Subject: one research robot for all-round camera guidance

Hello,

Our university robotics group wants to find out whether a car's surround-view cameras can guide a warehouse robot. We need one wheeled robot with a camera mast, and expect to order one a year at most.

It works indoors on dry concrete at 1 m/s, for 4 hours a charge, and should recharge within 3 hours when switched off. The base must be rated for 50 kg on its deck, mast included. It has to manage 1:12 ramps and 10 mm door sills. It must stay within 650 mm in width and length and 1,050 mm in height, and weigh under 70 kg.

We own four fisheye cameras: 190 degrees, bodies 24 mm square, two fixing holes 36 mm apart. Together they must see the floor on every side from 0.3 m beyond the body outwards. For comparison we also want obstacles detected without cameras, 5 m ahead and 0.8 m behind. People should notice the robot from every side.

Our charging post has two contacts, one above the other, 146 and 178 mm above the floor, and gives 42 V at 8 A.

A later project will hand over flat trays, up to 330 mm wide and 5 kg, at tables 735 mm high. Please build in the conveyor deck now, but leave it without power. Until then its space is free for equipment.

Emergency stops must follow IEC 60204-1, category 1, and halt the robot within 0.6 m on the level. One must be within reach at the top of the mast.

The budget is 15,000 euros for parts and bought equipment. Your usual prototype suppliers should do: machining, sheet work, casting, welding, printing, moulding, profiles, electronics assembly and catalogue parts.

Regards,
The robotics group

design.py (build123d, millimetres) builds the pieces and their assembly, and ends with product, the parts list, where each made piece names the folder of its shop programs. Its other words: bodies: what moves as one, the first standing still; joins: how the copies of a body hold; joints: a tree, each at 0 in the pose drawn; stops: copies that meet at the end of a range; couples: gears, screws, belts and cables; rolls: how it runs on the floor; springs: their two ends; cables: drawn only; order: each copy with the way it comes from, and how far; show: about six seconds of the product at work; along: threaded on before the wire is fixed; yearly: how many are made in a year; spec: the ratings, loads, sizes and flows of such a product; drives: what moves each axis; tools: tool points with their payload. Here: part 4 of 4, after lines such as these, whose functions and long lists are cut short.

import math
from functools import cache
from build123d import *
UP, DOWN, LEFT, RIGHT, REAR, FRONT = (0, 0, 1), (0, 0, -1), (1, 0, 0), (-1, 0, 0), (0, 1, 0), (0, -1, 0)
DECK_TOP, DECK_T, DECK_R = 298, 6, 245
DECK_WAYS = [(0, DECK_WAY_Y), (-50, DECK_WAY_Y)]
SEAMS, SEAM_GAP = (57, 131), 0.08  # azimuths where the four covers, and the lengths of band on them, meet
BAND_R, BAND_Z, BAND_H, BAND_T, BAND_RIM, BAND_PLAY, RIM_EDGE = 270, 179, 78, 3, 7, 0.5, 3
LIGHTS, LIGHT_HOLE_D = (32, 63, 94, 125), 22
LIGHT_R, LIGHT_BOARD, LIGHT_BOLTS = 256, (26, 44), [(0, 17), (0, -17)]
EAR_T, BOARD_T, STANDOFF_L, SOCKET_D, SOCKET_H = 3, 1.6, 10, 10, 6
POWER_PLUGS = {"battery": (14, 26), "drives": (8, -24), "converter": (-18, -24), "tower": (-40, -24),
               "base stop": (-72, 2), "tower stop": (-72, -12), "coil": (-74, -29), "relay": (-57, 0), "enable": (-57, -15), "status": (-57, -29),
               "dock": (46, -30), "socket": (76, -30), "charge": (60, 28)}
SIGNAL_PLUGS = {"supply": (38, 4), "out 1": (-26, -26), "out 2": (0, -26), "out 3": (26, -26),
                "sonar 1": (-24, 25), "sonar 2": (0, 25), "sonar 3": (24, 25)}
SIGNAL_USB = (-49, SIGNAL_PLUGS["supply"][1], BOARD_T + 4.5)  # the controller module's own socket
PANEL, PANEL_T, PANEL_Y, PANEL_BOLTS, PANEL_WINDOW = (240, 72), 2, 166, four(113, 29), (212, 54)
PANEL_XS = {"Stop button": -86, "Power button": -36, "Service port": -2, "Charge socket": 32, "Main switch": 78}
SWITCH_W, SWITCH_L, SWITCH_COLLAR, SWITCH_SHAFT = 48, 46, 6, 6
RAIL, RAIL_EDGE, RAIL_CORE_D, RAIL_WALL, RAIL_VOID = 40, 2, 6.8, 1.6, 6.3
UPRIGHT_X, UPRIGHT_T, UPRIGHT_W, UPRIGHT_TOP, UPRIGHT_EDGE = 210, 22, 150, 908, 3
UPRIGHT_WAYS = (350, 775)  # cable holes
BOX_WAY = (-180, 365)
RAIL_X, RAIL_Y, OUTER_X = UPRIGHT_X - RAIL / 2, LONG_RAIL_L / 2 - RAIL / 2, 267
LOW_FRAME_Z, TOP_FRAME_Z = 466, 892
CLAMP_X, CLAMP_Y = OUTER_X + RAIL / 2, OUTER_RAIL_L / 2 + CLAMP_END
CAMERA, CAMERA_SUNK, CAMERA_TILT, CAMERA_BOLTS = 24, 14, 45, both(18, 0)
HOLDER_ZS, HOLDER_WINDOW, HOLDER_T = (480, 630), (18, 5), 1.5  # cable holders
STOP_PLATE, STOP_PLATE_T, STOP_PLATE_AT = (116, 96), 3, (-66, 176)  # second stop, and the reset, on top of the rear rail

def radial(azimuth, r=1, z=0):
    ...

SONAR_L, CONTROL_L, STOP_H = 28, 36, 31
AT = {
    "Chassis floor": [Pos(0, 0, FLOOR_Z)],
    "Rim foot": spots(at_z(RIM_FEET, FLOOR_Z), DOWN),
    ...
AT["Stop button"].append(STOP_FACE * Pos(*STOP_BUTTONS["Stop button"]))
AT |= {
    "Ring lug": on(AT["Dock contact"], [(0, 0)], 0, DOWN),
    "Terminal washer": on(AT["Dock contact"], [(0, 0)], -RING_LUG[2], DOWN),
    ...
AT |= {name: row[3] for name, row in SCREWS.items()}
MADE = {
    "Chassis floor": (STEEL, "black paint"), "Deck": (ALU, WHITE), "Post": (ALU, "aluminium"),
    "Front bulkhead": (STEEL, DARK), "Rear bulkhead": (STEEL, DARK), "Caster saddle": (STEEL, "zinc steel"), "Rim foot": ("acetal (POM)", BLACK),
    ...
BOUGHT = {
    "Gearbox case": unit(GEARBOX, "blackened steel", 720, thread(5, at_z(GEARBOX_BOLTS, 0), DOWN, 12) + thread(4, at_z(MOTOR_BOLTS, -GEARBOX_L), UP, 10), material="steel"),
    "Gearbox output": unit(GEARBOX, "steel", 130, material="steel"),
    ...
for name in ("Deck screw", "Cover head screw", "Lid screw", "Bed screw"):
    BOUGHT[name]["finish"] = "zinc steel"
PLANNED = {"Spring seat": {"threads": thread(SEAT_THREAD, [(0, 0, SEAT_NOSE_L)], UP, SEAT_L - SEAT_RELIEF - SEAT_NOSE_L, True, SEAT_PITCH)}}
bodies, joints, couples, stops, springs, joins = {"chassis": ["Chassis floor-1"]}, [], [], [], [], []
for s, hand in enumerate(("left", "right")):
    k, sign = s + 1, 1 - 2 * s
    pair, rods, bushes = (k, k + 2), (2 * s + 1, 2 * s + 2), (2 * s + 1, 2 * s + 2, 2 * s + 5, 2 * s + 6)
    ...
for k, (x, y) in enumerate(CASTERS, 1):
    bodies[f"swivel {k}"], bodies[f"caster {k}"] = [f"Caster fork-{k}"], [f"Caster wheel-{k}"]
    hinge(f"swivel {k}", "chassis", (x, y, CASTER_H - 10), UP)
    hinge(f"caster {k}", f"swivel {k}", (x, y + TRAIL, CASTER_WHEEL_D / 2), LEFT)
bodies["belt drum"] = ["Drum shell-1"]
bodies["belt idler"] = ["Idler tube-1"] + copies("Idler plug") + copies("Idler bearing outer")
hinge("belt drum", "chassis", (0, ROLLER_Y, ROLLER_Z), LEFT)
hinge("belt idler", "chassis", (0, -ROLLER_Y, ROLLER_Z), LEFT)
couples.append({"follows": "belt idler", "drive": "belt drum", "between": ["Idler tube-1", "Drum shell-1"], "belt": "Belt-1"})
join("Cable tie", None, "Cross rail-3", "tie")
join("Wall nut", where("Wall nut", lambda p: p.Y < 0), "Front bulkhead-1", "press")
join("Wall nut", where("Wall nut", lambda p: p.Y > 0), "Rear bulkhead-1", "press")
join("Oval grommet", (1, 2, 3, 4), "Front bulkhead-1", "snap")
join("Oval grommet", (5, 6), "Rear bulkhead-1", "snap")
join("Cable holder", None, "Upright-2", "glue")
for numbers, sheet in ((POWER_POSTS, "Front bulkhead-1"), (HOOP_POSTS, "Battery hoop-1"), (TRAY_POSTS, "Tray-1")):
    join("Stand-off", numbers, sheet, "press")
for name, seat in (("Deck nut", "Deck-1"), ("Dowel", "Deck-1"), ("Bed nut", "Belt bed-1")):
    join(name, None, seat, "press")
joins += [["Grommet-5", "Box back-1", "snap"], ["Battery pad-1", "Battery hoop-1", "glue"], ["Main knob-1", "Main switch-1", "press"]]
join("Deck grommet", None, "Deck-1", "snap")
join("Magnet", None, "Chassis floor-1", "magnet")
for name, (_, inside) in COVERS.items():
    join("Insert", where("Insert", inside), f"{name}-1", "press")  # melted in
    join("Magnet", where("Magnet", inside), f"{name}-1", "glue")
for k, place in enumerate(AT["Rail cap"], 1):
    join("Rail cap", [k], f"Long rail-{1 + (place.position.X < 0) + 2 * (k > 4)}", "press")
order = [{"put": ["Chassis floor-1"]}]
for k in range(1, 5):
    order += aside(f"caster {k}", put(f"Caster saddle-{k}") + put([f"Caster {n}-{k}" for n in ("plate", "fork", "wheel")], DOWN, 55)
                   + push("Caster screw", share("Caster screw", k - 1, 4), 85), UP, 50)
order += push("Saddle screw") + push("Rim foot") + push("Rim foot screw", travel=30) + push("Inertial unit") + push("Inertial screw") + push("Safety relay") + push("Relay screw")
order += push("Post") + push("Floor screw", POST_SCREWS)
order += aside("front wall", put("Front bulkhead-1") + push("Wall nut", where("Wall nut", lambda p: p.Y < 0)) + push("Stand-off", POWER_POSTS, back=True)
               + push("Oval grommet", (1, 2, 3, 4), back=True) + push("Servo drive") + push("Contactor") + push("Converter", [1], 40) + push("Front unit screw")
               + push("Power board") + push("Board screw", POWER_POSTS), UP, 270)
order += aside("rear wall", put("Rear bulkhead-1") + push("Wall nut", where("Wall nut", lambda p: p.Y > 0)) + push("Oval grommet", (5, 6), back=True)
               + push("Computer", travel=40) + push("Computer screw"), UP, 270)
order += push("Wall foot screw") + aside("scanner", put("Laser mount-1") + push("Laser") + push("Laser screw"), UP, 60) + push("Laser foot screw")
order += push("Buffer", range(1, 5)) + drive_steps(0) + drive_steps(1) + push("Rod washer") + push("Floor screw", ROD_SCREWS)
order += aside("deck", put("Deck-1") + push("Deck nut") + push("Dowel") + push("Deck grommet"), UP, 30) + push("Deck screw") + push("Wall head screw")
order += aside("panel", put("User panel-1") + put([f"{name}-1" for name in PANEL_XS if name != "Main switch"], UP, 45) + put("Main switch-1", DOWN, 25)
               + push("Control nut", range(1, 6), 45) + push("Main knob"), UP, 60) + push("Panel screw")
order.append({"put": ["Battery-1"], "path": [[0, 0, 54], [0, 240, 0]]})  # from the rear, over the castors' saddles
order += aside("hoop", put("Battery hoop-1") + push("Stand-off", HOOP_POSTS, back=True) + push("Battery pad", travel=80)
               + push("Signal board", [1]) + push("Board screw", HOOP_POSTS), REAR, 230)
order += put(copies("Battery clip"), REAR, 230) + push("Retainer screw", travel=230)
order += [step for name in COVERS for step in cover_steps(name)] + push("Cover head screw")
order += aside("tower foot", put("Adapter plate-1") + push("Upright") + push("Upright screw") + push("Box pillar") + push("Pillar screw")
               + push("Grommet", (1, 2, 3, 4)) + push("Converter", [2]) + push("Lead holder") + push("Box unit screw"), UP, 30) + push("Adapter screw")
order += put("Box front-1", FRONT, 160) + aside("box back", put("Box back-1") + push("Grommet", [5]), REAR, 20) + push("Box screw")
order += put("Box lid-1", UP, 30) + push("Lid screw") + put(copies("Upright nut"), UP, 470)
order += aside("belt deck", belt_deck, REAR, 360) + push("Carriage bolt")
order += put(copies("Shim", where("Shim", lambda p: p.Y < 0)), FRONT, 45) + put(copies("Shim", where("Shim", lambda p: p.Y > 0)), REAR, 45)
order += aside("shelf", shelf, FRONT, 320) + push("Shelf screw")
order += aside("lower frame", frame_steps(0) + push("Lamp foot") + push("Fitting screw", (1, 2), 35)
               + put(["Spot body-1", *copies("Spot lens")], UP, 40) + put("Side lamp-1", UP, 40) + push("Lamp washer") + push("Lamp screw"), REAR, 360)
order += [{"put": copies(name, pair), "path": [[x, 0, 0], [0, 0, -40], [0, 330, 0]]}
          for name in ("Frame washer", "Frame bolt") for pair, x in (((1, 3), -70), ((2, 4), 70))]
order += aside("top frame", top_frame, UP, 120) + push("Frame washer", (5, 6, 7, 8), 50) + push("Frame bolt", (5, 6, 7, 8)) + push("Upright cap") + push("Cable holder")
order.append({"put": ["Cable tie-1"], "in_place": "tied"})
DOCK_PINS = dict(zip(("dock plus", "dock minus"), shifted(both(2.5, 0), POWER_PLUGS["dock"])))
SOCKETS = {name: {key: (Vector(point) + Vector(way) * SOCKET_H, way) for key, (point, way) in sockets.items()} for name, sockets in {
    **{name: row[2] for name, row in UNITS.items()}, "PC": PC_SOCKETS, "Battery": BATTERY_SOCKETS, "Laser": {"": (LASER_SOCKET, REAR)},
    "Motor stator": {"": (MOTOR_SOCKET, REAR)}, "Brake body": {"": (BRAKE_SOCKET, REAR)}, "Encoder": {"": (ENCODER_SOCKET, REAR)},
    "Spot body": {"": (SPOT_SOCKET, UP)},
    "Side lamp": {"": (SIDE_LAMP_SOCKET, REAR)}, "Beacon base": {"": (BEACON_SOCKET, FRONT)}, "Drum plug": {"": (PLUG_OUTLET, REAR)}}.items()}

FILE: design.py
SOCKETS |= {
    "Power board": {key: ((*p, BOARD_T), UP) for key, p in POWER_PLUGS.items()} | {key: ((*p, BOARD_T + 12), UP) for key, p in DOCK_PINS.items()},
    "Signal board": {key: ((*p, BOARD_T), UP) for key, p in SIGNAL_PLUGS.items()} | {"usb": (SIGNAL_USB, RIGHT)},
    "Light board": {"a": ((9, 0, BOARD_T + 2.5), LEFT), "b": ((-9, 0, BOARD_T + 2.5), RIGHT)},
    "Sonar": {"": ((0, 0, -SONAR_L), DOWN)}, "Camera": {"": ((0, 0, -CAMERA_SUNK), DOWN)}, "Terminal screw": {"": ((0, 0, 1.7), UP)},
    **{name: {"": ((0, 0, -CONTROL_L), DOWN)} for name in (*PANEL_XS, "Reset button")},
    "Stop button": {"": ((-4, 0, -CONTROL_L), DOWN), "reset": ((5, 0, -CONTROL_L), DOWN)},
    "Main switch": {"in": ((-15, 12, -PANEL_T - SWITCH_L), DOWN), "out": ((16, -SWITCH_W / 2, -38), FRONT)},
}


def plug(name, key="", reach=20, number=1):
    """A socket's mouth, and the corner at which its cable first turns."""
    point, way = SOCKETS[name][key]
    plane = Plane(AT[name][number - 1])
    return [plane.from_local_coords(Vector(point)), plane.from_local_coords(Vector(point) + Vector(way) * reach)]


def lead(d, colour, start, corners, end, rides=None):
    """A cable from socket to socket, straight between corners that are rounded to more than three diameters."""
    path = [*start, *map(Vector, corners), *end[::-1]]
    path = [p for p, before in zip(path, [Vector(), *path]) if (p - before).length > 1]
    ways = [(b - a).normalized() for a, b in zip(path, path[1:])]
    points = [(path[0], ways[0])]
    for corner, before, after in zip(path[1:], ways, ways[1:]):
        if (back := 3.3 * d * math.tan(math.radians(before.get_angle(after)) / 2)) > 0.2:
            points += [(corner - before * back, before), (corner + after * back, after)]
    points.append((path[-1], ways[-1]))
    through = [[rides if rides and k < 2 else "chassis", [round(v, 2) for v in p], [round(v, 3) for v in w]] for k, (p, w) in enumerate(points)]
    return {"d": d, "finish": f"{colour} rubber", "through": through}


def slack(*azimuths):
    """A loop that lets a cover come off far enough to be unplugged."""
    return [radial(azimuth, 244, 260) for azimuth in azimuths]


def mirrored(points, sign):
    return [(sign * x, y, z) for x, y, z in points]


WAY_1, WAY_2 = DECK_WAYS


def through_deck(way, by, low, high):
    return [(way[0] + by[0], way[1] + by[1], z) for z in (low, high)]

cables = [
    lead(7, "red", plug("Battery", "power", 54), [], plug("Main switch", "in", 58)),
    lead(7, "red", plug("Main switch", "out", 20), [(119, 84, 260), (119, -118, 260)], plug("Power board", "battery", 62)),
    lead(6, "orange", plug("Battery", "charge", 30), [(124, 154, 240), (124, -98, 242)], plug("Power board", "charge", 44)),
    lead(4, "purple", plug("Battery", "data", 26), [(-123, 150, 228)], plug("Computer", "battery", 42)),
    lead(5, "yellow", plug("Stop button", reach=20), [(-122, 125, 250), (-122, -92, 248)], plug("Power board", "base stop", 38)),
    lead(6, "orange", plug("Charge socket", reach=42), [(120, 100, 226), (120, -100, 228)], plug("Power board", "socket", 46)),
    lead(4, "grey", plug("Service port", reach=18), [(108, 106, 246)], plug("Computer", "service", 27)),
    lead(4, "green", plug("Power button", reach=32), [(-108, 110, 228)], plug("Computer", "button", 28)),
    lead(7, "red", plug("Power board", "drives", 70), [], plug("Contactor", "in", 30)),
    lead(4, "yellow", plug("Power board", "coil", 34), [(-30, -96, 180), (10, -110, 150)], plug("Contactor", "coil", 16)),
    lead(5, "yellow", plug("Power board", "relay", 90), [(-40, -144, 200)], plug("Safety relay", reach=19)),
    lead(3, "yellow", plug("Power board", "enable", 20), [(-106, -72, 212)], plug("Servo drive", "top -30", 30, 2)),
    lead(3, "yellow", plug("Power board", "status", 26), [(-112, -82, 237)], plug("Computer", "inputs", 31)),
    lead(4, "red", plug("Power board", "converter", 48), [(-121, -103, 226), (-121, -26, 230)], plug("Converter", "in", 30)),
    lead(5, "red", plug("Converter", "out 1", 42), [], plug("Computer", "supply", 17)),
    lead(4, "red", plug("Converter", "out 2", 56), [(111, 30, 222), (111, 90, 222), (100, 136, 204), (96, 166, 176), (-38, 154, 180)], plug("Signal board", "supply", 22)),
    lead(4, "grey", plug("Computer", "signals", 34), [(115, 136, 237)], plug("Signal board", "usb", 66)),
    lead(4, "grey", plug("Inertial unit", "usb", 90), [(0, 20, 160)], plug("Computer", "inertial", 10)),
    lead(4, "grey", plug("Laser", reach=32), [(-28, -137, 100), (-28, -137, 164)], plug("Computer", "laser", 20)),
    lead(4, "purple", plug("Computer", "bus", 20), [(28, -92, 164), (96, -98, 160)], plug("Servo drive", "bus 1", 16)),
    lead(4, "purple", plug("Servo drive", "bus 2", 48), [], plug("Servo drive", "bus 1", 48, 2)),
    # The dock's leads, like the sonars', have a loop that lets their cover come 150 off
    lead(3, "red", plug("Terminal screw", reach=30, number=1), [(130, -186, 180), (130, -140, 207), (48.5, -140, 207)], plug("Power board", "dock plus", 40)),
    lead(3, "black", plug("Terminal screw", reach=30, number=2), [(130, -186, 150), (130, -148, 198), (43.5, -148, 198)], plug("Power board", "dock minus", 40)),
]
for k, (hand, sign) in enumerate((("left", 1), ("right", -1)), 1):
    rides = f"{hand} carrier"
    cables += [
        lead(6, "red", plug("Contactor", f"out {k}", 22), [], plug("Servo drive", "supply", 32, k)),
        lead(5, "orange", plug("Motor stator", reach=4, number=k), mirrored([(66, 0, 176)], sign), plug("Servo drive", f"top {-sign * 6}", 25, k), rides),
        lead(3, "black", plug("Brake body", reach=4, number=k), mirrored([(35, 0, 180), (58, -22, 180)], sign), plug("Servo drive", f"top {-sign * 18}", 29, k), rides),
        lead(4, "green", plug("Encoder", reach=4, number=k), mirrored([(14, 0, 170), (46, -24, 170)], sign), plug("Servo drive", f"top {-sign * 30}", 19, k), rides),
    ]
    near, far = ("a", "b")[::sign]
    cables.append(lead(4, "white", plug("Signal board", f"out {2 - sign}", 20), [radial(sign * 141, 218, 120), *slack(sign * 142, sign * 133)],
                       plug("Light board", far, 18, 6 + k)))
    for n, (a, b) in enumerate(zip(LIGHTS, LIGHTS[1:])):
        way = slack(sign * (a + 7), sign * (b - 7)) if a < SEAMS[0] < b else [radial(sign * (a + b) / 2, LIGHT_R - 4, BAND_Z)]
        cables.append(lead(4, "white", plug("Light board", far, 18, 2 * n + k), way, plug("Light board", near, 18, 2 * n + 2 + k)))
for k, (up, over) in enumerate((((50, 215), (106, 190)), ((-24, 222), (24, 222)), ((-50, 215), (-106, 190))), 1):
    cables.append(lead(4, "grey", plug("Signal board", f"sonar {k}", 50), [(*up, 226), (*over, 226)], plug("Sonar", reach=26, number=k)))

DUCT_X, HELD_Y = UPRIGHT_X + UPRIGHT_T / 2, UPRIGHT_W / 2 + HOLDER_T + HOLDER_WINDOW[1] / 2
RISE_LEFT = [(DUCT_X, 0, z) for z in UPRIGHT_WAYS]


def rise_right(y, out):
    """Up the right upright, whose two cables leave one above the other."""
    low, high = UPRIGHT_WAYS[0], UPRIGHT_WAYS[1] + 2 - y / 2
    return [(-DUCT_X, y, low), (-DUCT_X, y, high), (out, y, high)]


cables += [
    lead(5, "red", plug("Power board", "tower", 32), through_deck(WAY_1, (2, 4), 250, 321), plug("Converter", "in", 20, 2)),
    lead(5, "yellow", plug("Power board", "tower stop", 73), [*through_deck(WAY_2, (-4, -3), 262, 344), (-140, -4, UPRIGHT_WAYS[0]),
                                                             *rise_right(-4, -160), (-130, 130, 850)],
         plug("Stop button", reach=26, number=2)),
    lead(4, "yellow", plug("Stop button", "reset", 15, 2), [], plug("Reset button", reach=15)),
    lead(5, "red", plug("Converter", "out 1", 20, 2), [(180, 0, UPRIGHT_WAYS[0]), *RISE_LEFT, (188, 0, UPRIGHT_WAYS[1]), (186, 0, 854)], plug("Fuse box", "in", 38)),
    lead(5, "white", plug("Computer", "tower", 27), [(-108, -140, 268), *through_deck(WAY_1, (0, -4), 268, 362), (-110, 4, 362), (-150, 4, UPRIGHT_WAYS[0]),
                                                       *rise_right(4, -185), (-170, -196, 748), (60, -200, 746)],
         plug("PC", "network", 22)),
    lead(5, "red", plug("Fuse box", "pc", 30), [(120, 66, 838)], plug("PC", "supply", 30)),
    lead(4, "orange", plug("Fuse box", "video", 50), [(90, -50, 862)], plug("Video unit", "supply", 40)),
    lead(4, "red", plug("Fuse box", "lamps", 44), [], plug("Signal board", "supply", 60, 2)),
    lead(4, "black", plug("Video unit", "usb", 24), [(130, -30, 802), (150, 76, 802)], plug("PC", "video", 44)),
    lead(4, "blue", plug("PC", "lamps", 20), [(-68, 56, 790)], plug("Signal board", "usb", 58, 2)),
    lead(4, "yellow", plug("Signal board", "out 3", 40, 2), [(-20, -70, 840)], plug("Beacon base", reach=22)),
    lead(4, "black", plug("Signal board", "out 1", 62, 2), [(-50, -160, 862), (-62, -RAIL_Y, 869.8), (-112, -RAIL_Y, 869.8), (-95, -256, 760), (-88, -256, 676)],
         plug("Spot body", reach=30)),
    lead(4, "black", plug("Signal board", "out 2", 52, 2), [(-120, -60, 850), (-190, 95, 800), (-215, HELD_Y, 760), (-215, HELD_Y, 590),
                                                              (-160, 110, 580)], plug("Side lamp", reach=24)),
    lead(4, "black", plug("Camera", reach=20, number=1), [(10, -150, 866), (90, -110, 850)], plug("Video unit", "camera 1", 30)),
    lead(4, "black", plug("Camera", reach=20, number=3), [(10, 150, 866), (90, 40, 862)], plug("Video unit", "camera 4", 30)),
    lead(4, "blue", plug("Camera", reach=20, number=4), [(-238, -26, 860), (-238, -86, 842), (-150, -96, 846), (-20, -40, 868), (80, -60, 868)], plug("Video unit", "camera 3", 36)),
    lead(4, "blue", plug("Camera", reach=20, number=2), [(238, -26, 860), (238, -90, 850), (214, -138, 846), (120, -138, 838)], plug("Video unit", "camera 2", 44)),
]
for k, key, loop in ((1, "motor", [(-238, 205, 718), (-221, 172, 764), (-221, 112, 764)]), (2, "halls", [(-242, 195, 700), (-227, 150, 738), (-227, 112, 720)])):
    x, z = loop[-1][0], BOX_WAY[1] + 12 - 8 * k
    cables.append(lead(5, "black", plug("Drum plug", reach=20, number=k),
                       [*loop, (x, HELD_Y, 670), (x, HELD_Y, 450), (BOX_WAY[0] - 14, 110 + 9 * k, z), (BOX_WAY[0], 80, z), (BOX_WAY[0], 52 - 11 * k, z)], plug("Lead holder", key, 30)))

product = {
    "name": "Mobile robot with surround-view tower",
    "yearly": 1,
    "pieces": {**{name: {"folder": name.lower().replace(" ", "_"), "material": material, "finish": finish, **PLANNED.get(name, {})}
                  for name, (material, finish) in MADE.items()}, **BOUGHT},
    "bodies": bodies,
    "joins": joins,
    "joints": joints,
    "stops": stops,
    "couples": couples,
    "springs": springs,
    # 0.32 and 0.9 N m through 25:1 at 90% give 7.2 and 20 N m, which the drives limit; 582 degrees a second is 1 m/s
    # Each brake holds 10 N m at its wheel, 2.2 times the 4.5 that a 1:12 ramp asks with the full payload; going down it at 1 m/s, the brakes alone stop in 0.5 m.
    "drives": [{"joint": f"{hand} wheel", "by": [f"Motor stator-{k}", f"Motor rotor-{k}"], "rated": 6, "peak": 18, "speed": 582, "brake": True}
               for k, hand in enumerate(("left", "right"), 1)],
    "rolls": {"along": list(FRONT), "wheels": [["left wheel", "Tyre-1"], ["right wheel", "Tyre-2"], *[[f"caster {k}", f"Caster wheel-{k}"] for k in range(1, 5)]]},
    "tools": [{"on": "Deck-1", "at": [0, 0, DECK_TOP], "payload_kg": 50}],
    "cables": cables,
    "order": order,
    "show": [{"light": True, "seconds": 0.5}, {"move": {"roll": 900}, "seconds": 2.4},
             {"move": {f"swivel {k}": 180 for k in range(1, 5)}, "seconds": 0.8}, {"move": {"roll": 0}, "seconds": 2.4}],
    # The mass is an estimate: 35 to 40 kg of base and about 20 kg of tower.
    "spec": {"size": [2 * CLAMP_X, None, TOP_FRAME_Z + RAIL / 2 + STOP_PLATE_T + STOP_H], "grams": 57000, "volts": 36, "watts": 175, "run_hours": 4},
}
